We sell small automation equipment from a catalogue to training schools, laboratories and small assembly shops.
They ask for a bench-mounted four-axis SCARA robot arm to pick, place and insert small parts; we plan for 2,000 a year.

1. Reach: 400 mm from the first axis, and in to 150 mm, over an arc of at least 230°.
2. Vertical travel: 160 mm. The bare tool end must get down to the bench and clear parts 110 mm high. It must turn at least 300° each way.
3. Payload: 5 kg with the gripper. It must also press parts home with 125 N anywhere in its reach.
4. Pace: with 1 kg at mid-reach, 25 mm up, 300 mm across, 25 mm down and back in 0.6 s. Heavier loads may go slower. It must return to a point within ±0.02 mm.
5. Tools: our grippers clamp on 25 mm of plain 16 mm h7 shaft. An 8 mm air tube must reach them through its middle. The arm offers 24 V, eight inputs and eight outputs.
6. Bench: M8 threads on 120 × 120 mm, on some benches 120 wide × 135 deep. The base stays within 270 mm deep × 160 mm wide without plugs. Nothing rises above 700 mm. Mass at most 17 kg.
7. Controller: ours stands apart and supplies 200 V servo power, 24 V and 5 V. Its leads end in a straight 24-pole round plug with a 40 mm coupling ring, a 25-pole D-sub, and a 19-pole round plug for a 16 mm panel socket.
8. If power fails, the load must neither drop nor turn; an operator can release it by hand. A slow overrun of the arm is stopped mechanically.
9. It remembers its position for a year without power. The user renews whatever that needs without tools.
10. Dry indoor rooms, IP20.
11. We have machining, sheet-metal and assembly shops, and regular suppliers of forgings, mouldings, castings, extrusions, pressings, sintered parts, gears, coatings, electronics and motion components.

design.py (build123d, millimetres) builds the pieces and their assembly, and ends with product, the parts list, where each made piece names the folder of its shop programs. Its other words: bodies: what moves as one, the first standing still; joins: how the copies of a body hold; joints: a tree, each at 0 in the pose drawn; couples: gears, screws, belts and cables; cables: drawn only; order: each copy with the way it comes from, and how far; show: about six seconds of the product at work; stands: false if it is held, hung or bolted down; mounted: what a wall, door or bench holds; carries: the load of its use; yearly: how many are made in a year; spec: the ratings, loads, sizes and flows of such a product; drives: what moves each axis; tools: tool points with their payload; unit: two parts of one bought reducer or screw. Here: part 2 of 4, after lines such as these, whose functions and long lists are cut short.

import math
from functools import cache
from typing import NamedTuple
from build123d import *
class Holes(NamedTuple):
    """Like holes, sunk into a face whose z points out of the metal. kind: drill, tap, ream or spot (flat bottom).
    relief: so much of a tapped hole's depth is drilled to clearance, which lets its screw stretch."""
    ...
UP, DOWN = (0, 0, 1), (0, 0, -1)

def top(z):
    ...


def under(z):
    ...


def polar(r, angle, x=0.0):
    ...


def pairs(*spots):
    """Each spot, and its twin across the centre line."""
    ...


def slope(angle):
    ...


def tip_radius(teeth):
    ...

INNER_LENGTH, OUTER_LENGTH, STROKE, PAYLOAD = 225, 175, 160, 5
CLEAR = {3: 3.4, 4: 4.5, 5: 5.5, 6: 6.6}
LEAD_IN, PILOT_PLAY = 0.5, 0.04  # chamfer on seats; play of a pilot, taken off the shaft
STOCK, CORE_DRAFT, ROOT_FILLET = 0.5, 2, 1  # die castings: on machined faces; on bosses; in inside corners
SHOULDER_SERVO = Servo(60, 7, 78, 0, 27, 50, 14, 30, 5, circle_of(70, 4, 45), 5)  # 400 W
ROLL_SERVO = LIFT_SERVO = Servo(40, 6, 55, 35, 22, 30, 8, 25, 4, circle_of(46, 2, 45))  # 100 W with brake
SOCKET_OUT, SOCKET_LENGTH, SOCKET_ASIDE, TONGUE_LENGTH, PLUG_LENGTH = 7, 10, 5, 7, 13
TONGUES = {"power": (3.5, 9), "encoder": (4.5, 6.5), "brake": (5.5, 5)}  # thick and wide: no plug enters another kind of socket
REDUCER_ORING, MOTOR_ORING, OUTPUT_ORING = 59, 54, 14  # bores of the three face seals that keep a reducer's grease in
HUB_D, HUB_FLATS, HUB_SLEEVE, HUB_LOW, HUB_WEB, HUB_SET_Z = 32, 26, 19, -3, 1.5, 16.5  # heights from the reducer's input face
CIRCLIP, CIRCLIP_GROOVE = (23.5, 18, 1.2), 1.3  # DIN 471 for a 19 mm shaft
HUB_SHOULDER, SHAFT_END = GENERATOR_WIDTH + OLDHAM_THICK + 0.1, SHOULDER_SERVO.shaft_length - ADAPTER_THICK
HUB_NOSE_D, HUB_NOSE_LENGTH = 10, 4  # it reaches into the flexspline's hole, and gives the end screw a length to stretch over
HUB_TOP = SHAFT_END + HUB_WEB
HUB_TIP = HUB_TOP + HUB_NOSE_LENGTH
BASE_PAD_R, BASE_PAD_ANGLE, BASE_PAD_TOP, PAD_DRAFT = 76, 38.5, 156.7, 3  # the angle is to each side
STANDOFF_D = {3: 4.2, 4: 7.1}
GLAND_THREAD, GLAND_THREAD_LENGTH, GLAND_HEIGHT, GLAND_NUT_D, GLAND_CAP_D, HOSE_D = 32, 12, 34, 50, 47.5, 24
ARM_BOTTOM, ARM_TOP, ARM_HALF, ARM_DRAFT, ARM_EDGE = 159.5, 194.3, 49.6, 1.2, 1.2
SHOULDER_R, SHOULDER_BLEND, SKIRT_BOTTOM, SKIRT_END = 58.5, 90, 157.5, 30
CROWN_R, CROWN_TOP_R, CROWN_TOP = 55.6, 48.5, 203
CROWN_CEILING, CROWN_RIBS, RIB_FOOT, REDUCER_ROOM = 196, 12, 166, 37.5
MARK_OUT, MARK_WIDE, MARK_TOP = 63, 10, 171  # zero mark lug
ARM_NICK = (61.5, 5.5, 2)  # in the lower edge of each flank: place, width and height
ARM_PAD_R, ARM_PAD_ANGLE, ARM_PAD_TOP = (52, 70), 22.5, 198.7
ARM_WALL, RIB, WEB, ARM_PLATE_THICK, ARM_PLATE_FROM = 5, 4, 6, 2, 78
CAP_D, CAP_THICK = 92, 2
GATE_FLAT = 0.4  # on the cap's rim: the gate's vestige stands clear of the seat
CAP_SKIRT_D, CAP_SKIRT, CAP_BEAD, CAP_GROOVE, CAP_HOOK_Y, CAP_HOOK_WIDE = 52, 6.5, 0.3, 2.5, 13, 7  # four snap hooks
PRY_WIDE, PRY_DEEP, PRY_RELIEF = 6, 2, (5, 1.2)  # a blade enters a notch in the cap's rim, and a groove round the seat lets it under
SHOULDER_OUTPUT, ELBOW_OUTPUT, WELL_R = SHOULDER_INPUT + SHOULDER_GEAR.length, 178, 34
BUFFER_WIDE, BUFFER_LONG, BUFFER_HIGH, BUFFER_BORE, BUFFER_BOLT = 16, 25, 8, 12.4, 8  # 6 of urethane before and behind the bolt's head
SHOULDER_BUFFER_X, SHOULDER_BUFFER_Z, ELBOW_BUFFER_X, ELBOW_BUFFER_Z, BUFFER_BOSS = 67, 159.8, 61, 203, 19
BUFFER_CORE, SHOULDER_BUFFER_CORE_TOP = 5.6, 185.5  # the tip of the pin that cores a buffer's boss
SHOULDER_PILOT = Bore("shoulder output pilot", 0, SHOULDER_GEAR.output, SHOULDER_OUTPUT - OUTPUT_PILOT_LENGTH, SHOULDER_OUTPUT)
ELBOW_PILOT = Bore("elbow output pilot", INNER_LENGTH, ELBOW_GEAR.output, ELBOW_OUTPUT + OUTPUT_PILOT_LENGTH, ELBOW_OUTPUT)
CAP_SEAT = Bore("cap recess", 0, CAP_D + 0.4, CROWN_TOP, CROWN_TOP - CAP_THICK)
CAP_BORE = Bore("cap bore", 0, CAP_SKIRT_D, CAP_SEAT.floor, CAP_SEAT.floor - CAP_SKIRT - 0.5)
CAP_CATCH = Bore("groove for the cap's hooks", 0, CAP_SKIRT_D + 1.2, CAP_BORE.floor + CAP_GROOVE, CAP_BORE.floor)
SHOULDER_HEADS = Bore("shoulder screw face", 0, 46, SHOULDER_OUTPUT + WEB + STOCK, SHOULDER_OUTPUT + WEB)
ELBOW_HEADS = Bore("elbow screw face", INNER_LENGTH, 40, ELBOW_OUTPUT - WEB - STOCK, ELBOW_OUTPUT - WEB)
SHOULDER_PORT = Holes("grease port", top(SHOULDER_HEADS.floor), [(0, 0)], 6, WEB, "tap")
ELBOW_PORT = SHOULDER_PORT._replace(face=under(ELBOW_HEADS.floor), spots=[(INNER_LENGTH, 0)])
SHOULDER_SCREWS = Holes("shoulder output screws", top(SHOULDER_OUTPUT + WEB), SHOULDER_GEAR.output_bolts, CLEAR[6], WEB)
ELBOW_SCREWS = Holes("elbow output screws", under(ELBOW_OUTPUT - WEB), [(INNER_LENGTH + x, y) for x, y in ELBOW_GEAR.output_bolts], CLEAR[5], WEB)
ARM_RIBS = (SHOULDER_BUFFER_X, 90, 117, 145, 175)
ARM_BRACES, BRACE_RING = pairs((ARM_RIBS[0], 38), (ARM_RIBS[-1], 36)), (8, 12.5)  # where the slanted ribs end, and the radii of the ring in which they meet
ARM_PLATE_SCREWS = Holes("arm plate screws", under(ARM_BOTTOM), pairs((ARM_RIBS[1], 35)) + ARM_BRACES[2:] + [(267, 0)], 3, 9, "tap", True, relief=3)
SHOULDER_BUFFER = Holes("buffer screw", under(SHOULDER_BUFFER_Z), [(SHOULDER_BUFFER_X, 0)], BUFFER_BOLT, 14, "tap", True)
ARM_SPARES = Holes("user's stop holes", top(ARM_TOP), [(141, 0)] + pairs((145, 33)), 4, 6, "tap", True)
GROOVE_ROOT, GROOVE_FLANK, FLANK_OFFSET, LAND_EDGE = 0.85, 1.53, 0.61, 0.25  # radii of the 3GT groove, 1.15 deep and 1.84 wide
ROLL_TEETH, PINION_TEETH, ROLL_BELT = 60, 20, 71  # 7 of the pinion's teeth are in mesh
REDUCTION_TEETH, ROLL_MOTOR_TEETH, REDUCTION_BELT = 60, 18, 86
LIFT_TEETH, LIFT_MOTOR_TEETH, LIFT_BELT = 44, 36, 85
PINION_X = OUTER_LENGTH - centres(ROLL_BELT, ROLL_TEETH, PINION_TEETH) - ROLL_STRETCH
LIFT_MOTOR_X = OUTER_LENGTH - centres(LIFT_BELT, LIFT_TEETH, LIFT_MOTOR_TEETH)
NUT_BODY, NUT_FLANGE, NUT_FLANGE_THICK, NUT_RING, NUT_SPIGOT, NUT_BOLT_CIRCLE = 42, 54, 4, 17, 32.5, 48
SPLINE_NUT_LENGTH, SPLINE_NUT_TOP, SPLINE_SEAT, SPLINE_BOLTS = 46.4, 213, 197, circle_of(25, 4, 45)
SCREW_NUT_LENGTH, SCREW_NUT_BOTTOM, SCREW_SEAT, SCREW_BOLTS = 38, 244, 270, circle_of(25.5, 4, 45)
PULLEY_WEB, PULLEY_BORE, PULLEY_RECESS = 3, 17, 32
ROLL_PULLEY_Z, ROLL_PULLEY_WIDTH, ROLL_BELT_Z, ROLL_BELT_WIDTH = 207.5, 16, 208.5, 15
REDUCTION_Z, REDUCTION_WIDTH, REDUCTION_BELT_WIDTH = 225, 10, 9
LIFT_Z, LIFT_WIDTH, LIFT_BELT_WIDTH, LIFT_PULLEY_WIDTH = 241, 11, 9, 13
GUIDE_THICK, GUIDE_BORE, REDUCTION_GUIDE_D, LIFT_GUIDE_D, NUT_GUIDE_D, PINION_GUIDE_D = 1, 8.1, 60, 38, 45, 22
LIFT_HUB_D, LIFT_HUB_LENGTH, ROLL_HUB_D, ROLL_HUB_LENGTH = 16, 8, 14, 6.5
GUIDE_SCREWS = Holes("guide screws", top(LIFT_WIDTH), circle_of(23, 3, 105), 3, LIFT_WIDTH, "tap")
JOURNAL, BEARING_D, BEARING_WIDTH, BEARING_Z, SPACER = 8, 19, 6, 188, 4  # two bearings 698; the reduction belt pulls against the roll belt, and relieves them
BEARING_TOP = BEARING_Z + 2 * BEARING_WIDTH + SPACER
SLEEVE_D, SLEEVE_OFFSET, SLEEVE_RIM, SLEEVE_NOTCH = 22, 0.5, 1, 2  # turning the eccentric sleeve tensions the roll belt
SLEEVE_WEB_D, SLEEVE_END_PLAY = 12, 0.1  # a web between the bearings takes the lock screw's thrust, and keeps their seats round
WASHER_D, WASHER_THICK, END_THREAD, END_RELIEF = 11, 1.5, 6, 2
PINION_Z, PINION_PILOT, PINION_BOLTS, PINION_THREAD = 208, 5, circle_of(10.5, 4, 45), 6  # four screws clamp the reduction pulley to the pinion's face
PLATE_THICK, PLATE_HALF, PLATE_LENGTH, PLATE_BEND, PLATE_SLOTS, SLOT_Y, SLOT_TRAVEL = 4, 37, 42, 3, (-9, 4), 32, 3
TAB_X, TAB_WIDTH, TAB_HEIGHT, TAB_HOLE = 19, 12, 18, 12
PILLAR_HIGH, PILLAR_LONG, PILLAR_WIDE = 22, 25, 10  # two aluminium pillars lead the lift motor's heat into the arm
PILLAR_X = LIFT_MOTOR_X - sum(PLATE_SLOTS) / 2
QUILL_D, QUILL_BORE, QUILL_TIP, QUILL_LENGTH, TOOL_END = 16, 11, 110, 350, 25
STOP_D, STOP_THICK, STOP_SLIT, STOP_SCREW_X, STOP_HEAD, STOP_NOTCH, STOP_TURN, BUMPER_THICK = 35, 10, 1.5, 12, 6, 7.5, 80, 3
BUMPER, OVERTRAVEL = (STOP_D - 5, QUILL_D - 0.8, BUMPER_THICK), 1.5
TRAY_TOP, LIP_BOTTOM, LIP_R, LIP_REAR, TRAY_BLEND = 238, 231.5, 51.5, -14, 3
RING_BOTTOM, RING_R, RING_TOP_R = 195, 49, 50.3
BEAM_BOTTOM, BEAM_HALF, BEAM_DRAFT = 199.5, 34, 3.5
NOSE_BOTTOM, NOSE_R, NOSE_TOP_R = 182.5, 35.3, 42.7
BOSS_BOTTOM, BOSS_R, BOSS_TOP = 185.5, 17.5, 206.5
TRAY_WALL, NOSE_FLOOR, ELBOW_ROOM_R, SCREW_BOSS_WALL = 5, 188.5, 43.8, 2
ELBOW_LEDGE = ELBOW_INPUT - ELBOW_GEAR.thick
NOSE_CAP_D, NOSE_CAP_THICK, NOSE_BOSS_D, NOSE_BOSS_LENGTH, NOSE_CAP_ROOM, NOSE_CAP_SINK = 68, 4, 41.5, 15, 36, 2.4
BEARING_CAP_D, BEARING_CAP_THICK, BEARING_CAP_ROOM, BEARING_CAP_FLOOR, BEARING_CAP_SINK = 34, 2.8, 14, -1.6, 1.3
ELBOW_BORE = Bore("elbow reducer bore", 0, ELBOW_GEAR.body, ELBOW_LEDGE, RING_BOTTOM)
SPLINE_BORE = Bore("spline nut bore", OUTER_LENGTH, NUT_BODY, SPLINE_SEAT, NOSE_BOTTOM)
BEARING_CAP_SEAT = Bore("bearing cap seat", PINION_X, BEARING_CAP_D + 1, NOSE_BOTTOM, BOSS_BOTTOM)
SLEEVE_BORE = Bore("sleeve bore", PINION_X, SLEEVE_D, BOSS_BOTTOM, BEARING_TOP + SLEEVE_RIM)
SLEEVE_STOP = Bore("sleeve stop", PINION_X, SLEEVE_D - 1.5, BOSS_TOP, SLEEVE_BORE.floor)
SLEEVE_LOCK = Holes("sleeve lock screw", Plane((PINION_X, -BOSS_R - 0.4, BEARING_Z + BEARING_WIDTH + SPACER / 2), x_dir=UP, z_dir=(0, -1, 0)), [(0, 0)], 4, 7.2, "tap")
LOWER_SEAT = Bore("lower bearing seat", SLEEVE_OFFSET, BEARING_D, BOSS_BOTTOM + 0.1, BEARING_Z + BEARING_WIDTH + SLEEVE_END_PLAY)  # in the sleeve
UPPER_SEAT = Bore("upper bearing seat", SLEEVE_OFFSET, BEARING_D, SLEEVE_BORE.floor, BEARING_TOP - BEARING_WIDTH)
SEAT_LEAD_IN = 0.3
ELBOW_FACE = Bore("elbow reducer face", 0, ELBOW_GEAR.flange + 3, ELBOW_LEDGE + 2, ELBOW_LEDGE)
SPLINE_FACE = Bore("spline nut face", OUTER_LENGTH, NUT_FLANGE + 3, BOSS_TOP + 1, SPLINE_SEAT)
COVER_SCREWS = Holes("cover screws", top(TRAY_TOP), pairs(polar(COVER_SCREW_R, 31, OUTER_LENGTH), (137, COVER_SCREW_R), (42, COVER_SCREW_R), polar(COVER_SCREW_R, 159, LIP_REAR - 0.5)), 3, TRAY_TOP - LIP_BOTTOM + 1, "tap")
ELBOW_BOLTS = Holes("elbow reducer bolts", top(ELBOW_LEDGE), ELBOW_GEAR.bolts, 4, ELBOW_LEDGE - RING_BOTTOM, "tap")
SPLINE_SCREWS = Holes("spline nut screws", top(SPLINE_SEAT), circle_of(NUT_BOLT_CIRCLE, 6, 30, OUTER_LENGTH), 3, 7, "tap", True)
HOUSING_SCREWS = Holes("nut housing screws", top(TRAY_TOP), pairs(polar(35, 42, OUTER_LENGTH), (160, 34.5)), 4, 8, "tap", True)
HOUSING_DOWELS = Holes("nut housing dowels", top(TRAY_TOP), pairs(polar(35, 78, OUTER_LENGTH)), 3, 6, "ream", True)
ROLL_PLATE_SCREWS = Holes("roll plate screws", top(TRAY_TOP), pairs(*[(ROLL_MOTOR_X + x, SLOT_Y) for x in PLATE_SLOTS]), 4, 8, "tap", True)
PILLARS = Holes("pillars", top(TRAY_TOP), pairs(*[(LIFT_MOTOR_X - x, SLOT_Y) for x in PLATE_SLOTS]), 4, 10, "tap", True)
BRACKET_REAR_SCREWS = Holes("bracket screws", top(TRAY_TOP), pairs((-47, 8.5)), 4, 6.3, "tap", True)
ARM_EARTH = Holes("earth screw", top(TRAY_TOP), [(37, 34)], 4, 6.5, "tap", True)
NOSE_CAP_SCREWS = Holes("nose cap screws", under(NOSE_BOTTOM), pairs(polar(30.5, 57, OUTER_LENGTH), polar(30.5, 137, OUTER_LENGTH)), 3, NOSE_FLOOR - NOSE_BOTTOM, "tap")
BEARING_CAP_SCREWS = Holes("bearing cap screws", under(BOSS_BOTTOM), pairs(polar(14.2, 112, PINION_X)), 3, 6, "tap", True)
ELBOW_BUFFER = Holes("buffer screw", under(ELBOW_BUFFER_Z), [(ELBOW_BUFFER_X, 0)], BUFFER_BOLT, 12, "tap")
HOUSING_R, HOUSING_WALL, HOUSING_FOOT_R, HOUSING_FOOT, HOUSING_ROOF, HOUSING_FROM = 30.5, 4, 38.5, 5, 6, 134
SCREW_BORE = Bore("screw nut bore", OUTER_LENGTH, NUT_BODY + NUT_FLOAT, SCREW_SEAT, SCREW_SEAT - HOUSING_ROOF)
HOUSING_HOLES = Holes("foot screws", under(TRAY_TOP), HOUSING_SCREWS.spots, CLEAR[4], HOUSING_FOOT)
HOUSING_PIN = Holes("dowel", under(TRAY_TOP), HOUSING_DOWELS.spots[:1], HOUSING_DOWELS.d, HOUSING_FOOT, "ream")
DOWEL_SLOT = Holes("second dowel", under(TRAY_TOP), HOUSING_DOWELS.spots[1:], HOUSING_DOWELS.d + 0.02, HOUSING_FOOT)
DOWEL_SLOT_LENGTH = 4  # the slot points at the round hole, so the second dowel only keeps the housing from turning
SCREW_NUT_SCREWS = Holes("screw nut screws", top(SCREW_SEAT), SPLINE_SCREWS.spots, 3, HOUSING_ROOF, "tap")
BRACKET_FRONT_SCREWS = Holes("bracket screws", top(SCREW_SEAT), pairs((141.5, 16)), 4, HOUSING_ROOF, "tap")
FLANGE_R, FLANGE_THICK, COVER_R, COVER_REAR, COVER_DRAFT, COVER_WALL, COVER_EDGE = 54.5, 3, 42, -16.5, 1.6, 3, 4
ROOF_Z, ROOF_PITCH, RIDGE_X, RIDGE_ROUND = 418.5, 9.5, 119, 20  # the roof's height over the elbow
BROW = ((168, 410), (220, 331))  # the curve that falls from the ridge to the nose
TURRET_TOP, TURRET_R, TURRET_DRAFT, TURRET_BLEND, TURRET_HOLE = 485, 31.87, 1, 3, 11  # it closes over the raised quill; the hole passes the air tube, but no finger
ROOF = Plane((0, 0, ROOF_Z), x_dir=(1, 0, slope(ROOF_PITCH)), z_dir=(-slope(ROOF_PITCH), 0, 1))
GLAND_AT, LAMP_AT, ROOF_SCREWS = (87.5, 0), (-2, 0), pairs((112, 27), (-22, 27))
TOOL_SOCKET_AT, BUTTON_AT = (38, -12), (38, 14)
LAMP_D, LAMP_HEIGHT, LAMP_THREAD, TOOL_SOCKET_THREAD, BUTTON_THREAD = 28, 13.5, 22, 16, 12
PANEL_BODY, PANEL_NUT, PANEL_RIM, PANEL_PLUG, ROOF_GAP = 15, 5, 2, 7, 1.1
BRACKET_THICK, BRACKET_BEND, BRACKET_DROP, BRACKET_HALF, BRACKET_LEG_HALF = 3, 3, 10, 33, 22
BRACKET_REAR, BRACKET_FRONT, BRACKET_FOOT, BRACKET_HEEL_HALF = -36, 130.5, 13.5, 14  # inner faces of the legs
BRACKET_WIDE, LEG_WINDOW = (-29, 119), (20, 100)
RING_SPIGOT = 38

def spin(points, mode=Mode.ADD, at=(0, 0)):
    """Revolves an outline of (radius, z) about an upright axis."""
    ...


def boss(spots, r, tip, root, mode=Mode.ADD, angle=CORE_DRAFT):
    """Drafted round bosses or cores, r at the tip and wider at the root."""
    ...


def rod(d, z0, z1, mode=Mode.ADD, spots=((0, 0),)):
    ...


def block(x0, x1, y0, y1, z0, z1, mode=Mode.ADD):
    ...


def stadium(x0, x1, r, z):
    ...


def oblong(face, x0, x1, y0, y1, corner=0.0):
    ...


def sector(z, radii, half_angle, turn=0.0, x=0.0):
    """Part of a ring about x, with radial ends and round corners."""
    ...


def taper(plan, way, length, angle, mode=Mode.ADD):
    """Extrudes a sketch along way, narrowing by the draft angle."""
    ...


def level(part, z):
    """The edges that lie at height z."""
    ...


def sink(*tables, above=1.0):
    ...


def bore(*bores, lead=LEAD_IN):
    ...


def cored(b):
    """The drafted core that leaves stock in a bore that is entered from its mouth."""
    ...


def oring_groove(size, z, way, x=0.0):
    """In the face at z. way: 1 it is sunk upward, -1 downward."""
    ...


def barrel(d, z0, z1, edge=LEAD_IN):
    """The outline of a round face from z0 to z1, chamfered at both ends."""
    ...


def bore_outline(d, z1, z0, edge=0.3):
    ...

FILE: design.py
def set_screw_holes(radii, z, d, shaft):
    """Two radial tapped holes, a quarter turn apart, over the flats of a motor shaft."""
    return [Holes("set screw", Plane((*polar(r, a), z), x_dir=UP, z_dir=(*polar(1, a), 0)), [(0, 0)], d, r - shaft / 2 + 0.5, "tap") for r, a in zip(radii, (0, 90))]


HUB_SET = set_screw_holes((HUB_FLATS / 2, HUB_D / 2), HUB_SET_Z, 4, SHOULDER_SERVO.shaft)


def hub_outline():
    sleeve = HUB_SLEEVE / 2
    return [(sleeve - LEAD_IN, HUB_LOW), (sleeve, HUB_LOW + LEAD_IN), (sleeve, HUB_SHOULDER), *barrel(HUB_D, HUB_SHOULDER, HUB_TOP)]


def hub_nose():
    r = HUB_NOSE_D / 2
    return [(r, HUB_TOP), (r, HUB_TIP - 0.2), (r - 0.2, HUB_TIP)]


def hub_bore():
    """Its floor seats on the shaft's end, and so sets the wave generator's depth."""
    r, hole = SHOULDER_SERVO.shaft / 2, CLEAR[SHOULDER_SERVO.end_thread] / 2
    return [(hole, HUB_TIP), (hole, SHAFT_END), (r, SHAFT_END), (r, HUB_LOW + 0.3), (r + 0.3, HUB_LOW)]


def make_generator_hub():
    with BuildPart() as hub:
        spin([*hub_outline(), *hub_nose(), *hub_bore()])
        with Locations((0, 0, -CIRCLIP_GROOVE)):
            add(ring(HUB_D, CIRCLIP[1], CIRCLIP_GROOVE), mode=Mode.SUBTRACT)
        for side in (1, -1):  # the flats that drive the Oldham coupling
            block(side * HUB_FLATS / 2, side * HUB_D, -HUB_D, HUB_D, HUB_SHOULDER, HUB_TOP, Mode.SUBTRACT)
        sink(*HUB_SET)
    return hub.part


def buffer_plan(z, x=0.0, grow=0.0):
    with BuildSketch(top(z)) as plan:
        with Locations((x, 0)):
            SlotOverall(BUFFER_LONG + 2 * grow, BUFFER_WIDE + 2 * grow, rotation=90)
    return plan.sketch


@cache
def buffer_skin():
    with BuildPart() as boot:
        taper(buffer_plan(0, grow=-0.1), UP, BUFFER_HIGH, 1)
        fillet(level(boot, BUFFER_HIGH), 0.6)
    return boot.part


def make_buffer():
    r = BUFFER_BORE / 2
    with BuildPart() as boot:  # stretched by 0.6 over the knurled head of an M8 cap screw; a pocket in the arm keeps it from turning
        add(buffer_skin())
        spin([(0, 0), (r + LEAD_IN, 0), (r, LEAD_IN), (r - 0.07, BUFFER_HIGH), (0, BUFFER_HIGH)], Mode.SUBTRACT)
    return boot.part


# ================================================================ inner arm
def arm_plan(inset, z):
    with BuildSketch(top(z)) as plan:
        Circle(SHOULDER_R - inset)
        add(stadium(0, INNER_LENGTH, ARM_HALF - inset, 0))
        fillet([v for v in plan.vertices() if 10 < v.X < SHOULDER_R and abs(v.Y) > 10], SHOULDER_BLEND + inset)
    return plan.sketch


@cache
def inner_arm_skin():
    with BuildPart() as arm:
        taper(arm_plan(0, ARM_BOTTOM), UP, ARM_TOP - ARM_BOTTOM, ARM_DRAFT)
        fillet(level(arm, ARM_TOP), ARM_EDGE)
        spin([(0, ARM_TOP), (CROWN_R, ARM_TOP), (CROWN_TOP_R, CROWN_TOP), (0, CROWN_TOP)])
        fillet(level(arm, CROWN_TOP) + level(arm, ARM_TOP).sort_by_distance((0, 0, ARM_TOP))[:1], 2)
        taper(oblong(top(ARM_BOTTOM), -MARK_OUT, 3 - SHOULDER_R, -MARK_WIDE / 2, MARK_WIDE / 2, 2), UP, MARK_TOP - ARM_BOTTOM, 4)
        taper(sector(ARM_TOP - 1, ARM_PAD_R, ARM_PAD_ANGLE, 180, INNER_LENGTH), UP, ARM_PAD_TOP - ARM_TOP + 1, PAD_DRAFT)  # meets the elbow buffer 1 degree past the range
        fillet(level(arm, ARM_PAD_TOP), 0.5)
        fillet([e for e in level(arm, ARM_TOP) if INNER_LENGTH - ARM_PAD_R[1] - 1 < e.center().X < INNER_LENGTH and abs(e.center().Y) < ARM_PAD_R[0] / 1.5], ROOT_FILLET)
        cored(CAP_BORE._replace(mouth=CROWN_TOP, floor=SHOULDER_HEADS.floor))
        cored(CAP_SEAT)
        boss([(INNER_LENGTH, 0)], WELL_R - 1, ELBOW_PILOT.mouth, ARM_TOP + 1, Mode.SUBTRACT)
        cored(ELBOW_PILOT)
    return arm.part


def inner_arm_ribs(ceiling):
    rib, width = RIB / 2, SHOULDER_R
    spine, tip = (SHOULDER_BUFFER_X, INNER_LENGTH - WELL_R - 1, -rib, rib), (INNER_LENGTH + WELL_R + 1, INNER_LENGTH + width, -3, 3)
    with BuildPart() as ribs:
        block(-2 * width, INNER_LENGTH + 2 * width, -2 * width, 2 * width, ceiling, ceiling + 1)
        for x0, x1, y0, y1 in [spine, tip] + [(x - rib, x + rib, -width, width) for x in ARM_RIBS]:
            taper(oblong(top(ARM_BOTTOM + 1), x0, x1, y0, y1), UP, ceiling - ARM_BOTTOM - 1, -1.2)
        boss([(INNER_LENGTH, 0)], WELL_R + RIB, ELBOW_HEADS.mouth, ceiling)
        boss(ARM_PLATE_SCREWS.spots[:4], 3.3, ARM_BOTTOM - 1, ceiling, angle=1.2)
        fillet([e for e in level(ribs, ceiling) if abs(e.center().Y) < 1.5 * width and -1.5 * width < e.center().X < INNER_LENGTH + 1.5 * width], ROOT_FILLET)
        boss(ARM_PLATE_SCREWS.spots[4:], 3.3, ARM_BOTTOM - 1, ceiling, angle=1.2)
        boss(ARM_SPARES.spots, 4, ARM_TOP - ARM_SPARES.depth - 4.5, ceiling)
    return ribs.part


def crown_ribs():
    """The shoulder's hub, a wall round the reducer, and the ribs that carry the arm's moment into them."""
    hub, roof, out = SHOULDER_PILOT.d / 2 + ARM_WALL, CROWN_CEILING + 1, SHOULDER_BUFFER_X / math.cos(math.radians(360 / CROWN_RIBS))
    with BuildPart() as rib:
        taper(oblong(top(SHOULDER_PILOT.mouth + 0.5), hub - 2, REDUCER_ROOM + RIB / 2, 0.4 - RIB / 2, RIB / 2 - 0.4), UP, roof - SHOULDER_PILOT.mouth - 0.5, -1.2)
        taper(oblong(top(RIB_FOOT), REDUCER_ROOM + RIB / 2, out, 0.5 - RIB / 2, RIB / 2 - 0.5), UP, roof - RIB_FOOT, -1.2)
    with BuildPart() as ribs:
        boss([(0, 0)], REDUCER_ROOM + RIB - 0.5, RIB_FOOT, roof, angle=1.2)
        boss([(0, 0)], REDUCER_ROOM, roof, RIB_FOOT, Mode.SUBTRACT, 1.2)
        boss([(0, 0)], hub, SHOULDER_PILOT.mouth, roof)
        with PolarLocations(0, CROWN_RIBS):
            add(rib.part)
        split(bisect_by=Plane.YZ.offset(SHOULDER_BUFFER_X), keep=Keep.BOTTOM)
    return ribs.part


def inner_arm_room():
    ceiling, node = ARM_TOP - ARM_WALL, (ARM_RIBS[2], 0)
    with BuildPart() as room:
        taper(arm_plan(ARM_WALL, ARM_BOTTOM), UP, ceiling - ARM_BOTTOM, ARM_DRAFT + 0.3)
        fillet(level(room, ceiling), 2)
        add(inner_arm_ribs(ceiling), mode=Mode.SUBTRACT)
        spin([(0, ceiling - 3), (CROWN_R - 5.5, ceiling - 3), (CROWN_R - 5.7, ceiling + 1), (CROWN_TOP_R - 3, CROWN_CEILING), (0, CROWN_CEILING)])  # cores the crown
        add(crown_ribs(), mode=Mode.SUBTRACT)
        for x, y in ARM_BRACES:  # they keep the arm from twisting
            run = Vector(x, y) - Vector(node)
            with BuildSketch(top(ARM_BOTTOM + 1), mode=Mode.PRIVATE) as brace:
                with Locations(Vector(x, y) - run / 2):
                    Rectangle(run.length, RIB - 0.5, rotation=math.degrees(math.atan2(run.Y, run.X)))
            taper(brace.sketch, UP, ceiling - ARM_BOTTOM, -1.2, Mode.SUBTRACT)
        boss([node], BRACE_RING[1], ARM_BOTTOM + 1, ceiling + 1, Mode.SUBTRACT, 1.2)
        boss([node], BRACE_RING[0], ceiling, ARM_BOTTOM)
        for turn in (169, 191):  # cores the pad on each side of the spine
            taper(sector(ceiling, (ARM_PAD_R[0] + ARM_WALL, ARM_PAD_R[1] - RIB), 7, turn, INNER_LENGTH), UP, ARM_PAD_TOP - ARM_TOP, PAD_DRAFT)
    return room.part


@cache
def inner_arm_casting():
    with BuildPart() as skirt:
        taper(arm_plan(0, ARM_BOTTOM), DOWN, ARM_BOTTOM - SKIRT_BOTTOM, 3)
        taper(arm_plan(ARM_WALL, ARM_BOTTOM), DOWN, ARM_BOTTOM - SKIRT_BOTTOM, -3, Mode.SUBTRACT)
        split(bisect_by=Plane((SKIRT_END, 0, SKIRT_BOTTOM), z_dir=(1, 0, -0.1)), keep=Keep.BOTTOM)
    with BuildPart() as arm:
        add(inner_arm_skin())
        add(inner_arm_room(), mode=Mode.SUBTRACT)
        add(skirt.part)
        boss(SHOULDER_BUFFER.spots, BUFFER_BOSS / 2, SKIRT_BOTTOM, ARM_TOP - 2, angle=1.2)
        boss(SHOULDER_BUFFER.spots, BUFFER_CORE / 2, SHOULDER_BUFFER_CORE_TOP, SKIRT_BOTTOM, Mode.SUBTRACT, 1.2)
        boss(SHOULDER_BUFFER.spots, BUFFER_BORE / 2, SHOULDER_BUFFER_Z - STOCK, SKIRT_BOTTOM, Mode.SUBTRACT, 10)
        x, wide, high = ARM_NICK
        for y in (ARM_HALF, -ARM_HALF):
            taper(oblong(top(ARM_BOTTOM), x - wide / 2, x + wide / 2, y - 2 * ARM_WALL, y + 2 * ARM_WALL), UP, high, 5, Mode.SUBTRACT)
        cored(SHOULDER_PILOT)
    return arm.part


def make_inner_arm():
    with BuildPart() as arm:
        add(inner_arm_casting())
        bore(SHOULDER_PILOT, ELBOW_PILOT, CAP_BORE)
        bore(CAP_SEAT, CAP_CATCH, SHOULDER_HEADS, ELBOW_HEADS, lead=0)
        with Locations((0, 0, CAP_SEAT.floor - PRY_RELIEF[1])):
            add(ring(CAP_SEAT.d, CAP_SEAT.d - 2 * PRY_RELIEF[0], PRY_RELIEF[1]), mode=Mode.SUBTRACT)
        extrude(buffer_plan(SHOULDER_BUFFER_Z, SHOULDER_BUFFER_X), SHOULDER_BUFFER_Z - SKIRT_BOTTOM, dir=DOWN, mode=Mode.SUBTRACT)
        oring_groove(OUTPUT_ORING, SHOULDER_OUTPUT, 1)
        oring_groove(OUTPUT_ORING, ELBOW_OUTPUT, -1, INNER_LENGTH)
        sink(SHOULDER_SCREWS, ELBOW_SCREWS, SHOULDER_PORT, ELBOW_PORT, ARM_PLATE_SCREWS, SHOULDER_BUFFER, ARM_SPARES)
    return arm.part

def arm_plate_face():
    with BuildSketch() as plate:
        add(stadium(0, INNER_LENGTH, ARM_HALF - 0.3, 0))
        split(bisect_by=Plane.YZ.offset(ARM_PLATE_FROM))
        fillet(plate.vertices().group_by(Axis.X)[0], 2)
        with Locations(*ARM_PLATE_SCREWS.spots):
            Circle(CLEAR[3] / 2, mode=Mode.SUBTRACT)
    return plate.sketch


def make_arm_plate():
    with BuildPart() as plate:
        extrude(arm_plate_face(), ARM_PLATE_THICK)
    return plate.part


def make_shoulder_cap():
    r, nose, catch = CAP_SKIRT_D / 2 - 0.05, CAP_SKIRT_D / 2 + CAP_BEAD, CAP_CATCH.mouth - CAP_SEAT.floor  # the hooks snap into the arm's groove, and ramp out when pried
    with BuildPart() as strips:
        for y in (-CAP_HOOK_Y, CAP_HOOK_Y):
            taper(oblong(top(1), -CAP_D, CAP_D, y - CAP_HOOK_WIDE / 2, y + CAP_HOOK_WIDE / 2), DOWN, CAP_SKIRT + 2, 3)
    with BuildPart() as cap:
        spin([(r, 1), (r, catch + 0.05), (nose, catch - CAP_BEAD), (nose, catch - 0.6), (r - 0.2, -CAP_SKIRT), (r - 0.95, -CAP_SKIRT), (r - 1.1, 0), (r - 3, 0), (r - 3, 1)])
        fillet(level(cap, 0).sort_by(SortBy.LENGTH)[-1], 0.6)
        add(strips.part, mode=Mode.INTERSECT)
        spin([(0, CAP_THICK), (CAP_D / 2 - 0.04, CAP_THICK), (CAP_D / 2, 0), (0, 0)])
        taper(oblong(top(-1), -PRY_WIDE / 2, PRY_WIDE / 2, -CAP_D / 2 - 3, PRY_DEEP - CAP_D / 2, 1), UP, CAP_THICK + 2, -1, Mode.SUBTRACT)
        split(bisect_by=Plane((0, CAP_D / 2 - GATE_FLAT, 0), z_dir=(0, 1, slope(1))), keep=Keep.BOTTOM)
    return cap.part


# ================================================================ outer arm
@cache
def outer_arm_skin():
    nose, lip = (OUTER_LENGTH, 0), LIP_BOTTOM + 1
    with BuildPart() as tray:
        spin([(0, RING_BOTTOM), (RING_R, RING_BOTTOM), (RING_TOP_R, lip), (0, lip)])
        spin([(0, NOSE_BOTTOM - STOCK), (NOSE_R, NOSE_BOTTOM - STOCK), (NOSE_TOP_R, lip), (0, lip)], at=nose)
        taper(oblong(top(BEAM_BOTTOM), 0, OUTER_LENGTH, -BEAM_HALF, BEAM_HALF), UP, lip - BEAM_BOTTOM, -BEAM_DRAFT)
        fillet([e for e in tray.edges() if e.bounding_box().size.Z > 25 and abs(e.center().Y) > 20], 4 * TRAY_BLEND)
        boss([(PINION_X, 0)], BOSS_R, BOSS_BOTTOM - STOCK, BEAM_BOTTOM + 1)
        taper(stadium(LIP_REAR, OUTER_LENGTH, LIP_R, TRAY_TOP + STOCK), DOWN, TRAY_TOP + STOCK - LIP_BOTTOM, CORE_DRAFT)
        cove = [e for e in level(tray, LIP_BOTTOM) if Vertex(e @ 0.5).distance_to(stadium(LIP_REAR, OUTER_LENGTH, LIP_R, LIP_BOTTOM).wire()) > 0.5]
        fillet([e for e in cove if e.center().X > RING_R - 4], TRAY_BLEND)
        cored(SLEEVE_BORE._replace(mouth=NOSE_BOTTOM))
    return tray.part


def outer_arm_room():
    rim, floor, nose = TRAY_TOP + 1, BEAM_BOTTOM + TRAY_WALL, (OUTER_LENGTH, 0)
    cone = (NOSE_TOP_R - NOSE_R) / (LIP_BOTTOM + 1 - NOSE_BOTTOM + STOCK)
    inside = lambda z: NOSE_R - TRAY_WALL + (z - NOSE_BOTTOM + STOCK) * cone
    with BuildPart() as room:
        spin([(0, NOSE_FLOOR), (inside(NOSE_FLOOR), NOSE_FLOOR), (inside(rim), rim), (0, rim)], at=nose)
        boss([(0, 0)], ELBOW_ROOM_R - 1, ELBOW_LEDGE + STOCK, rim, angle=1.5)
        boss([nose], NUT_FLANGE / 2 + 0.7, SPLINE_SEAT + STOCK, NOSE_BOTTOM, Mode.SUBTRACT)
        fillet(level(room, NOSE_FLOOR) + level(room, ELBOW_LEDGE + STOCK), ROOT_FILLET)
        with BuildPart(mode=Mode.PRIVATE) as trough:
            taper(oblong(top(floor), 20, OUTER_LENGTH - 10, TRAY_WALL - BEAM_HALF, BEAM_HALF - TRAY_WALL), UP, rim - floor, -BEAM_DRAFT)
            fillet(level(trough, floor), 2 * ROOT_FILLET)
        add(trough.part)
        boss([(PINION_X, 0)], BOSS_R - 3, BOSS_TOP, NOSE_BOTTOM, Mode.SUBTRACT)
        taper(buffer_plan(floor - 1, ELBOW_BUFFER_X, 2.5), UP, ELBOW_BUFFER_Z + 4.5 - floor, CORE_DRAFT, Mode.SUBTRACT)
        boss(ELBOW_BUFFER.spots, BUFFER_BOLT, ELBOW_BUFFER_Z + ELBOW_BUFFER.depth, BEAM_BOTTOM, Mode.SUBTRACT)
        boss(ELBOW_BUFFER.spots, BUFFER_CORE / 2, ELBOW_BUFFER_Z + 1, ELBOW_BUFFER_Z + ELBOW_BUFFER.depth + 1)
        for holes in (HOUSING_SCREWS, HOUSING_DOWELS, ROLL_PLATE_SCREWS, PILLARS, ARM_EARTH):
            for x, y in holes.spots:  # screw bosses, tied to the wall
                outward = math.degrees(math.atan2(y, x - OUTER_LENGTH if x > OUTER_LENGTH - NOSE_R else 0))
                with BuildSketch(top(rim + 1), mode=Mode.PRIVATE) as lug:
                    with Locations(Pos(x, y) * Rot(0, 0, outward) * Pos(4, 0)):
                        SlotCenterToCenter(8, holes.d + 2 * SCREW_BOSS_WALL)
                taper(lug.sketch, DOWN, rim - NOSE_BOTTOM, -1, Mode.SUBTRACT)
        boss([(PINION_X, 0)], REDUCTION_GUIDE_D / 2 + SLEEVE_OFFSET + 0.8, REDUCTION_Z - 3, rim)  # room for the reduction pulley
        taper(oblong(top(NOSE_FLOOR), PINION_X + SLEEVE_D / 2 + 3.2, OUTER_LENGTH - NUT_BODY / 2 - 2.8, -7, 7, 1.5), UP, BOSS_TOP + 1 - NOSE_FLOOR, -1.2)  # cores the web between the two bores
        for through in (ELBOW_BORE, SPLINE_BORE):
            boss([(through.x, 0)], through.d / 2 - STOCK - 0.3, through.floor - 1, through.mouth + 2, angle=1)
    return room.part


@cache
def outer_arm_casting():
    with BuildPart() as tray:
        add(outer_arm_skin())
        add(outer_arm_room(), mode=Mode.SUBTRACT)
    return tray.part


def make_outer_arm():
    with BuildPart() as tray:
        add(outer_arm_casting())
        split(bisect_by=top(TRAY_TOP), keep=Keep.BOTTOM)
        split(bisect_by=top(NOSE_BOTTOM))
        bore(ELBOW_FACE, SPLINE_FACE, BEARING_CAP_SEAT, SLEEVE_STOP, lead=0)
        bore(ELBOW_BORE, SPLINE_BORE, SLEEVE_BORE)
        extrude(buffer_plan(ELBOW_BUFFER_Z, ELBOW_BUFFER_X), ELBOW_BUFFER_Z - BEAM_BOTTOM, dir=DOWN, mode=Mode.SUBTRACT)
        sink(COVER_SCREWS, ELBOW_BOLTS, SPLINE_SCREWS, HOUSING_SCREWS, HOUSING_DOWELS, ROLL_PLATE_SCREWS, PILLARS, BRACKET_REAR_SCREWS,
             NOSE_CAP_SCREWS, BEARING_CAP_SCREWS, ELBOW_BUFFER, SLEEVE_LOCK, ARM_EARTH)
    return tray.part


NOSE_CAP_HOLES = Holes("screws", under(-NOSE_CAP_THICK), [(x - OUTER_LENGTH, y) for x, y in NOSE_CAP_SCREWS.spots], CLEAR[3], NOSE_CAP_THICK)
NOSE_CAP_HEADS = NOSE_CAP_HOLES._replace(name="screw heads", d=8, depth=NOSE_CAP_SINK, kind="spot", blind=True)


def nose_cap_outline():
    low, pilot = -NOSE_CAP_THICK - NOSE_BOSS_LENGTH, (NUT_BODY - 0.1) / 2
    return [(NOSE_BOSS_D / 2 - LEAD_IN, low), (NOSE_BOSS_D / 2, low + LEAD_IN), (NOSE_BOSS_D / 2, -NOSE_CAP_THICK), *barrel(NOSE_CAP_D, -NOSE_CAP_THICK, 0, 0.3), (pilot, 0), (pilot, 0.9), (pilot - 0.3, 1.2)]


def nose_cap_bore():
    low = -NOSE_CAP_THICK - NOSE_BOSS_LENGTH
    return [(NOSE_CAP_ROOM / 2, 1.2), (NOSE_CAP_ROOM / 2, low + 2), (PULLEY_BORE / 2, low + 2), (PULLEY_BORE / 2, low)]


def make_nose_cap():
    with BuildPart() as cap:
        spin([*nose_cap_outline(), *nose_cap_bore()])
        sink(NOSE_CAP_HOLES, NOSE_CAP_HEADS)
    return cap.part


BEARING_CAP_HOLES = Holes("screws", top(0), [(x - PINION_X, y) for x, y in BEARING_CAP_SCREWS.spots], CLEAR[3], BEARING_CAP_THICK)
BEARING_CAP_HEADS = Holes("screw heads", under(-BEARING_CAP_THICK), BEARING_CAP_HOLES.spots, 7, BEARING_CAP_SINK, "spot", True)


def bearing_cap_outline():
    pilot, reach = BEARING_D / 2 - SLEEVE_OFFSET - 0.1, BEARING_Z - BOSS_BOTTOM
    return [*barrel(BEARING_CAP_D, -BEARING_CAP_THICK, 0, 0.3), (pilot, 0), (pilot, reach - 0.3), (pilot - 0.3, reach)]


def make_bearing_cap():
    outline = bearing_cap_outline()
    with BuildPart() as cap:
        spin([(0, -BEARING_CAP_THICK), *outline, (0, outline[-1][1])])
        rod(BEARING_CAP_ROOM, BEARING_CAP_FLOOR, outline[-1][1], Mode.SUBTRACT)
        sink(BEARING_CAP_HOLES, BEARING_CAP_HEADS, above=0)
    return cap.part


# ================================================================ lift and roll drives
def housing_plan(r, rear, z):
    with BuildSketch(top(z)) as plan:
        add(stadium(rear - r, OUTER_LENGTH, r, 0))
        split(bisect_by=Plane.YZ.offset(rear))
    return plan.sketch


@cache
def nut_housing_skin():
    low = TRAY_TOP - STOCK
    with BuildPart() as housing:
        taper(housing_plan(HOUSING_R, HOUSING_FROM, low), UP, SCREW_SEAT + STOCK - low, 1.5)
        taper(housing_plan(HOUSING_FOOT_R, HOUSING_FROM, low), UP, HOUSING_FOOT + STOCK, 1.5)
        fillet([e for e in level(housing, SCREW_SEAT + STOCK) if e.center().X > HOUSING_FROM + 5], 2)
        fillet([e for e in level(housing, TRAY_TOP + HOUSING_FOOT) if e.center().X > HOUSING_FROM + 5 and e.bounding_box().max.Y < HOUSING_R + 1 and e.bounding_box().min.Y > -HOUSING_R - 1], 0.6)
    return housing.part


@cache
def nut_housing_casting():
    with BuildPart() as room:  # open to the rear for the belt
        taper(housing_plan(HOUSING_R - HOUSING_WALL, HOUSING_FROM - 5, TRAY_TOP - 1), UP, SCREW_BORE.floor - TRAY_TOP + 1, 1.5)
        fillet(level(room, SCREW_BORE.floor), 1.5)
    with BuildPart() as housing:
        add(nut_housing_skin())
        add(room.part, mode=Mode.SUBTRACT)
        boss([(OUTER_LENGTH, 0)], NUT_BODY / 2 - STOCK - 0.3, SCREW_SEAT + 1, SCREW_BORE.floor - 1, Mode.SUBTRACT)
    return housing.part


def make_nut_housing():
    with BuildPart() as housing:
        add(nut_housing_casting())
        split(bisect_by=top(TRAY_TOP))
        split(bisect_by=top(SCREW_SEAT), keep=Keep.BOTTOM)
        bore(SCREW_BORE)
        sink(HOUSING_HOLES, HOUSING_PIN, SCREW_NUT_SCREWS, BRACKET_FRONT_SCREWS)
        with BuildSketch(DOWEL_SLOT.face):
            with Locations(*DOWEL_SLOT.spots):
                SlotOverall(DOWEL_SLOT_LENGTH, DOWEL_SLOT.d, rotation=90)
        extrude(amount=-DOWEL_SLOT.depth, mode=Mode.SUBTRACT)
    return housing.part


@cache
def tooth_outline(teeth):
    """A pulley for a 3GT belt: each groove has two flank arcs and a round root, each land round edges."""
    tip = tip_radius(teeth)
    with BuildSketch() as groove:
        for y, mode in ((FLANK_OFFSET, Mode.ADD), (-FLANK_OFFSET, Mode.INTERSECT)):
            with Locations((tip, y)):
                Circle(GROOVE_FLANK, mode=mode)
        fillet(groove.vertices().sort_by(Axis.X)[0], GROOVE_ROOT)
    with BuildSketch() as wheel:
        Circle(tip)
        with PolarLocations(0, teeth):
            add(groove.sketch, mode=Mode.SUBTRACT)
        fillet([v for v in wheel.vertices() if math.hypot(v.X, v.Y) > tip - 0.01], LAND_EDGE)
    return wheel.sketch


def toothed(teeth, z0, z1):
    with BuildPart() as wheel:
        extrude(top(z0) * tooth_outline(teeth), z1 - z0, dir=UP)
        spin([(0, z0), *barrel(2 * tip_radius(teeth) + 1, z0, z1, 0.8), (0, z1)], Mode.INTERSECT)  # edges broken by 0.3
    add(wheel.part)


def hollow(points):
    """Takes out what lies within an outline of (radius, z)."""
    spin([(0, points[0][1]), *points, (0, points[-1][1])], Mode.SUBTRACT)


def nut_pulley_bore(width, socket):
    """From the face that looks away from the nut: head recess if there is room for one, web, and the socket for the nut's spigot."""
    web, spigot = socket + PULLEY_WEB, NUT_SPIGOT / 2
    recess = [(PULLEY_RECESS / 2, width), (PULLEY_RECESS / 2, web)] if web < width else []
    return [*recess, (PULLEY_BORE / 2, web), (PULLEY_BORE / 2, socket), (spigot, socket), (spigot, LEAD_IN), (spigot + LEAD_IN, 0)]


def nut_pulley_holes(socket, bolts):
    return Holes("face screws", top(socket + PULLEY_WEB), bolts, CLEAR[3], PULLEY_WEB)


def nut_pulley(teeth, width, socket, bolts):
    with BuildPart() as pulley:
        toothed(teeth, 0, width)
        hollow(nut_pulley_bore(width, socket))
        sink(nut_pulley_holes(socket, bolts))
    return pulley.part


ROLL_SOCKET = SPLINE_NUT_TOP - ROLL_PULLEY_Z
LIFT_PULLEY_TOP = LIFT_Z + LIFT_PULLEY_WIDTH
LIFT_SOCKET = LIFT_PULLEY_TOP - SCREW_NUT_BOTTOM


def make_roll_pulley():
    return nut_pulley(ROLL_TEETH, ROLL_PULLEY_WIDTH, ROLL_SOCKET, SPLINE_BOLTS)


def make_lift_pulley():
    return nut_pulley(LIFT_TEETH, LIFT_PULLEY_WIDTH, LIFT_SOCKET, SCREW_BOLTS)


REDUCTION_HOLES = Holes("face screws", top(REDUCTION_WIDTH), PINION_BOLTS, CLEAR[3], REDUCTION_WIDTH)


def make_reduction_pulley():
    with BuildPart() as pulley:
        toothed(REDUCTION_TEETH, 0, REDUCTION_WIDTH)
        hollow(bore_outline(PINION_PILOT, REDUCTION_WIDTH, 0))
        sink(REDUCTION_HOLES)
    return pulley.part


def pulley_hub(width, hub_d, hub):
    return [(hub_d / 2, width), (hub_d / 2, width + hub - 0.3), (hub_d / 2 - 0.3, width + hub)]


ROLL_SET = set_screw_holes([ROLL_HUB_D / 2] * 2, REDUCTION_WIDTH + ROLL_HUB_LENGTH / 2, 3, ROLL_SERVO.shaft)
LIFT_SET = set_screw_holes([LIFT_HUB_D / 2] * 2, LIFT_WIDTH + LIFT_HUB_LENGTH / 2 + 0.5, 3, LIFT_SERVO.shaft)


def motor_pulley(teeth, width, hub_d, hub, holes):
    with BuildPart() as pulley:
        toothed(teeth, 0, width)
        spin([(0, width), *pulley_hub(width, hub_d, hub), (0, width + hub)])
        hollow(bore_outline(ROLL_SERVO.shaft, width + hub, 0))
        sink(*holes)
    return pulley.part


def make_roll_motor_pulley():
    return motor_pulley(ROLL_MOTOR_TEETH, REDUCTION_WIDTH, ROLL_HUB_D, ROLL_HUB_LENGTH, ROLL_SET)


def make_lift_motor_pulley():
    return motor_pulley(LIFT_MOTOR_TEETH, LIFT_WIDTH, LIFT_HUB_D, LIFT_HUB_LENGTH, [*LIFT_SET, GUIDE_SCREWS])


SHAFT_LOW, SHAFT_HIGH = BEARING_Z + 0.3, REDUCTION_Z + REDUCTION_WIDTH + GUIDE_THICK - 0.3
PINION_TOP = REDUCTION_Z - GUIDE_THICK
SHAFT_TAIL = Holes("end screw", under(SHAFT_LOW), [(0, 0)], 3, END_RELIEF + END_THREAD, "tap", True, END_RELIEF)
PINION_SCREWS = Holes("pulley screws", top(PINION_TOP), PINION_BOLTS, 3, PINION_THREAD, "tap", True)


def shaft_ends():
    """The journal under the pinion, and the pulley's pilot over it."""
    seat, pilot = (JOURNAL + 0.004) / 2, (PINION_PILOT - 0.02) / 2  # bearing seat k5
    return [(seat - 0.3, SHAFT_LOW), (seat, SHAFT_LOW + 0.3), (seat, PINION_Z)], [(pilot, PINION_TOP), (pilot, SHAFT_HIGH - 0.3), (pilot - 0.3, SHAFT_HIGH)]


def make_reduction_shaft():
    with BuildPart() as shaft:
        toothed(PINION_TEETH, PINION_Z, PINION_TOP)
        for end in shaft_ends():
            spin([(0, end[0][1]), *end, (0, end[-1][1])])
        sink(SHAFT_TAIL, PINION_SCREWS)
    return shaft.part


SLEEVE_OUTLINE = barrel(SLEEVE_D - 0.03, LOWER_SEAT.mouth, UPPER_SEAT.mouth, 0.2)


def make_eccentric_sleeve():
    with BuildPart() as sleeve:
        spin([(0, LOWER_SEAT.mouth), *SLEEVE_OUTLINE, (0, UPPER_SEAT.mouth)])
        bore(LOWER_SEAT, UPPER_SEAT, lead=SEAT_LEAD_IN)
        rod(SLEEVE_WEB_D, LOWER_SEAT.floor, UPPER_SEAT.floor, Mode.SUBTRACT, [(SLEEVE_OFFSET, 0)])
        block(-SLEEVE_NOTCH / 2, SLEEVE_NOTCH / 2, -SLEEVE_D, SLEEVE_D, LOWER_SEAT.mouth, LOWER_SEAT.mouth + SLEEVE_NOTCH, Mode.SUBTRACT)  # for the key that turns it
    return sleeve.part


def pinion_guide_outline():
    hub = PINION_Z - BEARING_TOP - GUIDE_THICK
    return [(WASHER_D / 2, 0), (WASHER_D / 2, hub), (PINION_GUIDE_D / 2, hub), (PINION_GUIDE_D / 2, hub + GUIDE_THICK)]


def make_pinion_guide():
    outline = pinion_guide_outline()
    with BuildPart() as guide:
        spin([(GUIDE_BORE / 2, 0), *outline, (GUIDE_BORE / 2, outline[-1][1])])
    return guide.part


def ring(outer, inner, length):
    with BuildPart() as part:
        rod(outer, 0, length)
        rod(inner, 0, length, Mode.SUBTRACT)
    return part.part


INNER_SPACER = (WASHER_D, GUIDE_BORE, SPACER)


def make_inner_spacer():
    return ring(*INNER_SPACER)


def make_end_washer():
    return ring(WASHER_D, CLEAR[3], WASHER_THICK)


def belt_guide(outer, inner, screws):
    with BuildPart() as guide:
        add(ring(outer, inner, GUIDE_THICK))
        rod(CLEAR[3], 0, GUIDE_THICK, Mode.SUBTRACT, screws)
    return guide.part


def make_reduction_guide():
    return belt_guide(REDUCTION_GUIDE_D, PINION_PILOT + 0.1, PINION_BOLTS)


def make_lift_guide():  # above the lift belt, on the motor's pulley
    return belt_guide(LIFT_GUIDE_D, LIFT_HUB_D + 0.3, GUIDE_SCREWS.spots)


def make_nut_guide():  # under the lift belt, on the nut's pulley
    return belt_guide(NUT_GUIDE_D, PULLEY_BORE + 1, SCREW_BOLTS)


def motor_plate_face(way, tab_end):
    """The plate from above, its tab running on flat to tab_end. way: 1 the tab is in front, -1 behind."""
    with BuildSketch() as plate:
        RectangleRounded(PLATE_LENGTH, 2 * PLATE_HALF, 3)
        with Locations((PLATE_LENGTH / 2, PLATE_HALF - TAB_WIDTH / 2)):
            Rectangle(2 * (PLATE_LENGTH / 2 - TAB_X + PLATE_BEND), TAB_WIDTH, mode=Mode.SUBTRACT)
        with Locations((PLATE_LENGTH / 2, PLATE_HALF - TAB_WIDTH - PLATE_THICK / 2)):
            SlotOverall(2 * (PLATE_LENGTH / 2 - TAB_X + PLATE_BEND + PLATE_THICK), PLATE_THICK, mode=Mode.SUBTRACT)  # bend relief
        add(oblong(Plane.XY, TAB_X - PLATE_BEND - 1, tab_end, PLATE_HALF - TAB_WIDTH, PLATE_HALF))
        Circle(ROLL_SERVO.spigot / 2 + 0.1, mode=Mode.SUBTRACT)
        with Locations(*pairs(*[(x, SLOT_Y) for x in PLATE_SLOTS])):
            SlotCenterToCenter(SLOT_TRAVEL, CLEAR[4], mode=Mode.SUBTRACT)
    return plate.sketch.rotate(Axis.Z, 90 - 90 * way)


def motor_plate_holes(way):
    tab = Plane((way * TAB_X, way * SLOT_Y, PLATE_THICK / 2 + way * (TAB_HOLE - PLATE_THICK / 2)), x_dir=UP, z_dir=(-1, 0, 0)).offset(PLATE_THICK * (way < 0))
    return Holes("motor screws", top(PLATE_THICK), ROLL_SERVO.bolts, ROLL_SERVO.bolt, PLATE_THICK, "tap"), Holes("tension screw", tab, [(0, 0)], 3, PLATE_THICK, "tap")


def motor_plate(way):
    start, outer = TAB_X - PLATE_BEND, TAB_X + PLATE_THICK
    side = Plane((0, way * PLATE_HALF, PLATE_THICK * (way < 0)), x_dir=(way, 0, 0), z_dir=(0, -1, 0))
    with BuildPart() as plate:
        extrude(motor_plate_face(way, start), PLATE_THICK)
        with BuildSketch(side):
            with BuildLine():
                bend = PLATE_THICK + PLATE_BEND
                RadiusArc((start, 0), (outer, bend), -bend)
                Polyline((outer, bend), (outer, TAB_HEIGHT), (TAB_X, TAB_HEIGHT), (TAB_X, bend))
                RadiusArc((TAB_X, bend), (start, PLATE_THICK), PLATE_BEND)
                Line((start, PLATE_THICK), (start, 0))
            make_face()
        extrude(amount=TAB_WIDTH, dir=(0, -way, 0))
        sink(*motor_plate_holes(way))
    return plate.part


def make_roll_plate():
    return motor_plate(1)


def make_lift_plate():
    return motor_plate(-1)


PILLAR_HOLES = Holes("plate screws", top(PILLAR_HIGH), [(LIFT_MOTOR_X - x - PILLAR_X, 0) for x in PLATE_SLOTS], CLEAR[4], PILLAR_HIGH)


def make_pillar():
    with BuildPart() as pillar:
        extrude(oblong(Plane.XY, -PILLAR_LONG / 2, PILLAR_LONG / 2, -PILLAR_WIDE / 2, PILLAR_WIDE / 2), PILLAR_HIGH)
        sink(PILLAR_HOLES)
    return pillar.part


STOP_FACE = Plane((STOP_SCREW_X, -STOP_HEAD, STOP_THICK / 2), x_dir=(1, 0, 0), z_dir=(0, -1, 0))
STOP_HOLES = [Holes("screw shank", STOP_FACE, [(0, 0)], CLEAR[4], STOP_HEAD - STOP_SLIT / 2), Holes("clamp thread", STOP_FACE, [(0, 0)], 4, STOP_HEAD + 15, "tap")]


def make_stop_collar():
    with BuildPart() as collar:
        spin([*barrel(STOP_D, 0, STOP_THICK), *bore_outline(QUILL_D, STOP_THICK, 0)])
        block(0, STOP_D, -STOP_SLIT / 2, STOP_SLIT / 2, 0, STOP_THICK, Mode.SUBTRACT)
        with BuildSketch(STOP_FACE):
            with Locations((STOP_D / 2, 0)):
                SlotCenterToCenter(STOP_D, STOP_NOTCH)
        extrude(amount=STOP_D / 2, mode=Mode.SUBTRACT)
        sink(*STOP_HOLES)
    return collar.part


def make_quill_bumper():
    return ring(*BUMPER)


# ================================================================ cover
def cover_body(inset):
    """The cover without its flange: the outside, or with inset the room in it."""
    foot, brow = TRAY_TOP - 1, [Vector(p) for p in BROW]
    ridge = Vector(RIDGE_X, ROOF_Z + RIDGE_X * slope(ROOF_PITCH))
    tail = Vector(-80, ROOF_Z - 80 * slope(ROOF_PITCH))
    with BuildPart() as body:
        taper(stadium(COVER_REAR, OUTER_LENGTH, COVER_R - inset + (FLANGE_THICK + 1) * slope(COVER_DRAFT), foot), UP, TURRET_TOP - foot, COVER_DRAFT)
        with BuildSketch(Plane.XZ) as side:
            with BuildLine():
                Polyline(brow[1], (brow[1].X + 10, foot - 20), (tail.X, foot - 20), tail, ridge)
                ThreePointArc(ridge, *brow)
            make_face()
            fillet(side.vertices().sort_by(Axis.Y)[-1], RIDGE_ROUND)
            if inset:
                offset(amount=-inset)
        extrude(amount=COVER_R + 5, both=True, mode=Mode.INTERSECT)
        fillet([e for e in body.edges() if e.bounding_box().min.Z > brow[1].Y - 10 and e.bounding_box().size.X > 0.01], COVER_EDGE - inset)
        boss([(OUTER_LENGTH, 0)], TURRET_R - inset, TURRET_TOP - inset, brow[1].Y, angle=TURRET_DRAFT)
        seam = [e for e in body.edges(Select.NEW) if e.bounding_box().size.Y > TURRET_R]
        fillet(seam, TURRET_BLEND + inset)
        fillet(level(body, TURRET_TOP - inset), COVER_EDGE - 0.5 - inset)
    return body.part


@cache
def cover_skin():
    flange = TRAY_TOP + FLANGE_THICK
    with BuildPart() as cover:
        add(cover_body(0))
        split(bisect_by=top(TRAY_TOP))
        taper(stadium(LIP_REAR, OUTER_LENGTH, FLANGE_R, TRAY_TOP), UP, FLANGE_THICK, 5)
        root, rim = (ShapeList(w.edges()) for w in Wire.combine(level(cover, flange)).sort_by(SortBy.LENGTH))
        fillet(rim, 1.8)
        fillet([e for e in level(cover, flange) if any((e.center() - r.center()).length < 0.01 for r in root)], 1)
    return cover.part

def make_cover():  # it carries no wires: it lifts off over the fittings on the hose bracket, and hangs on the hose
    fittings = [(GLAND_AT, GLAND_NUT_D), (LAMP_AT, LAMP_D), (TOOL_SOCKET_AT, TOOL_SOCKET_THREAD + 2 * PANEL_RIM), (BUTTON_AT, BUTTON_THREAD + 2 * PANEL_RIM)]
    openings = [(at, d + 2 * ROOF_GAP) for at, d in fittings] + [(at, CLEAR[4] + 0.4) for at in ROOF_SCREWS]
    with BuildPart() as cover:
        add(cover_skin())
        add(cover_body(COVER_WALL), mode=Mode.SUBTRACT)
        boss([(OUTER_LENGTH, 0)], TURRET_HOLE / 2, TURRET_TOP + 1, TURRET_TOP - COVER_WALL - 1, Mode.SUBTRACT)
        boss(COVER_SCREWS.spots, CLEAR[3] / 2, TRAY_TOP + FLANGE_THICK + 1, TRAY_TOP - 1, Mode.SUBTRACT, 1)
        for at, d in openings:  # upright, so that the core forms them
            middle = ROOF.from_local_coords((*at, -COVER_WALL / 2))
            boss([(middle.X, middle.Y)], d / 2, middle.Z + d / 8 + 2, middle.Z - d / 8 - 2, Mode.SUBTRACT, 1)
    return cover.part


def bracket_line():
    """The corners of the hose bracket's outer face, from the rear foot over the top to the front foot.."""
    deck = lambda x: ROOF_Z + x * slope(ROOF_PITCH) - BRACKET_DROP / math.cos(math.radians(ROOF_PITCH))
    rear, front = BRACKET_REAR - BRACKET_THICK, BRACKET_FRONT + BRACKET_THICK
    return [(rear - BRACKET_FOOT, TRAY_TOP + BRACKET_THICK), (rear, TRAY_TOP + BRACKET_THICK), (rear, deck(rear)), (front, deck(front)),
            (front, SCREW_SEAT + BRACKET_THICK), (front + BRACKET_FOOT, SCREW_SEAT + BRACKET_THICK)]


def bracket_deck():
    """The wide part of the top, in the roof's coordinates, and its openings."""
    with BuildSketch() as wings:
        add(oblong(Plane.XY, *BRACKET_WIDE, -BRACKET_HALF, BRACKET_HALF, 5))
    with BuildSketch() as openings:
        for at, d in [(GLAND_AT, RING_SPIGOT), (LAMP_AT, LAMP_THREAD), (TOOL_SOCKET_AT, TOOL_SOCKET_THREAD), (BUTTON_AT, BUTTON_THREAD)]:
            with Locations(at):
                Circle(d / 2 + 0.2)
        with Locations(*ROOF_SCREWS):
            Circle(STANDOFF_D[4] / 2)
    return wings.sketch, openings.sketch


def bracket_window_heights():
    line = bracket_line()
    return [(line[1][1] + line[2][1]) / 2, (line[3][1] + line[4][1]) / 2]


BRACKET_FEET = [Holes("foot screws", h.face.offset(BRACKET_THICK), h.spots, CLEAR[4], BRACKET_THICK) for h in (BRACKET_REAR_SCREWS, BRACKET_FRONT_SCREWS)]


def make_hose_bracket():
    line, t, deck = bracket_line(), BRACKET_THICK, ROOF.offset(-BRACKET_DROP)
    drop = t / math.cos(math.radians(ROOF_PITCH))
    shifts = [(0, -t), (t, -t), (t, t * slope(ROOF_PITCH) - drop), (-t, -t * slope(ROOF_PITCH) - drop), (-t, -t), (0, -t)]
    inner = [(x + dx, z + dz) for (x, z), (dx, dz) in zip(line, shifts)]
    wings, openings = bracket_deck()
    with BuildPart() as bracket:
        with BuildSketch(Plane.XZ) as side:
            Polygon(*line, *inner[::-1], align=None)
            for corners, r in (([line[1], line[4], inner[2], inner[3]], BRACKET_BEND), ([inner[1], inner[4], line[2], line[3]], BRACKET_BEND + t)):
                fillet([side.vertices().sort_by_distance(c)[0] for c in corners], r)
        extrude(amount=BRACKET_LEG_HALF, both=True)
        extrude(deck * wings, -t)
        extrude(deck * openings, -t, mode=Mode.SUBTRACT)
        chamfer(bracket.edges().filter_by(Axis.Z).group_by(Axis.X)[0], BRACKET_LEG_HALF - BRACKET_HEEL_HALF)
        for x, z in zip((line[1][0], inner[4][0]), bracket_window_heights()):
            with BuildSketch(Plane((x, 0, z), x_dir=(0, 1, 0), z_dir=(1, 0, 0))):
                SlotOverall(*LEG_WINDOW[::-1], rotation=90)
            extrude(amount=t, mode=Mode.SUBTRACT)
        sink(*BRACKET_FEET)
    return bracket.part


def gland_ring_outline():
    return [(RING_SPIGOT / 2, -BRACKET_THICK), (RING_SPIGOT / 2, 0), *barrel(GLAND_NUT_D, 0, BRACKET_DROP)]


def make_gland_ring():
    outline = gland_ring_outline()
    with BuildPart() as nut:
        spin([(GLAND_THREAD / 2, outline[0][1]), *outline, (GLAND_THREAD / 2, outline[-1][1])])  # M32 x 1.5
    return nut.part


# ================================================================ bought: servo motors
def socket_seat(servo, which):
    """The mouth of a motor's socket: its plug stands on z = 0 and its cable leaves along z, toward the motor's rear."""
    turn, across, z = {"power": (0, -1, 12 - servo.case), "brake": (180, -1, -servo.case - 15), "encoder": (0, 1, -servo.case - servo.brake - 12)}[which]
    return Rot(0, 0, turn) * Pos((servo.side + SOCKET_OUT) / 2, across * SOCKET_ASIDE, z) * Rot(180, 0, 0)


def motor_socket(servo, which):
    with Locations(socket_seat(servo, which)):
        Box(SOCKET_OUT, TONGUES[which][1] + 2, SOCKET_LENGTH, align=(Align.CENTER, Align.CENTER, Align.MAX))
        Box(*TONGUES[which], TONGUE_LENGTH, align=(Align.CENTER, Align.CENTER, Align.MAX), mode=Mode.SUBTRACT)


def motor_section(servo, z0, z1, relieved=True):
    with BuildSketch(top(z0)) as section:
        Rectangle(servo.side, servo.side)
        chamfer(section.vertices(), servo.side / 15)
        if relieved:
            with Locations(*[(1.35 * x, 1.35 * y) for x, y in servo.bolts]):
                size = 0.7 * abs(servo.bolts[0][0]) + 2.1 * servo.bolt
                RectangleRounded(size, size, servo.bolt, mode=Mode.SUBTRACT)
    extrude(section.sketch, z1 - z0)
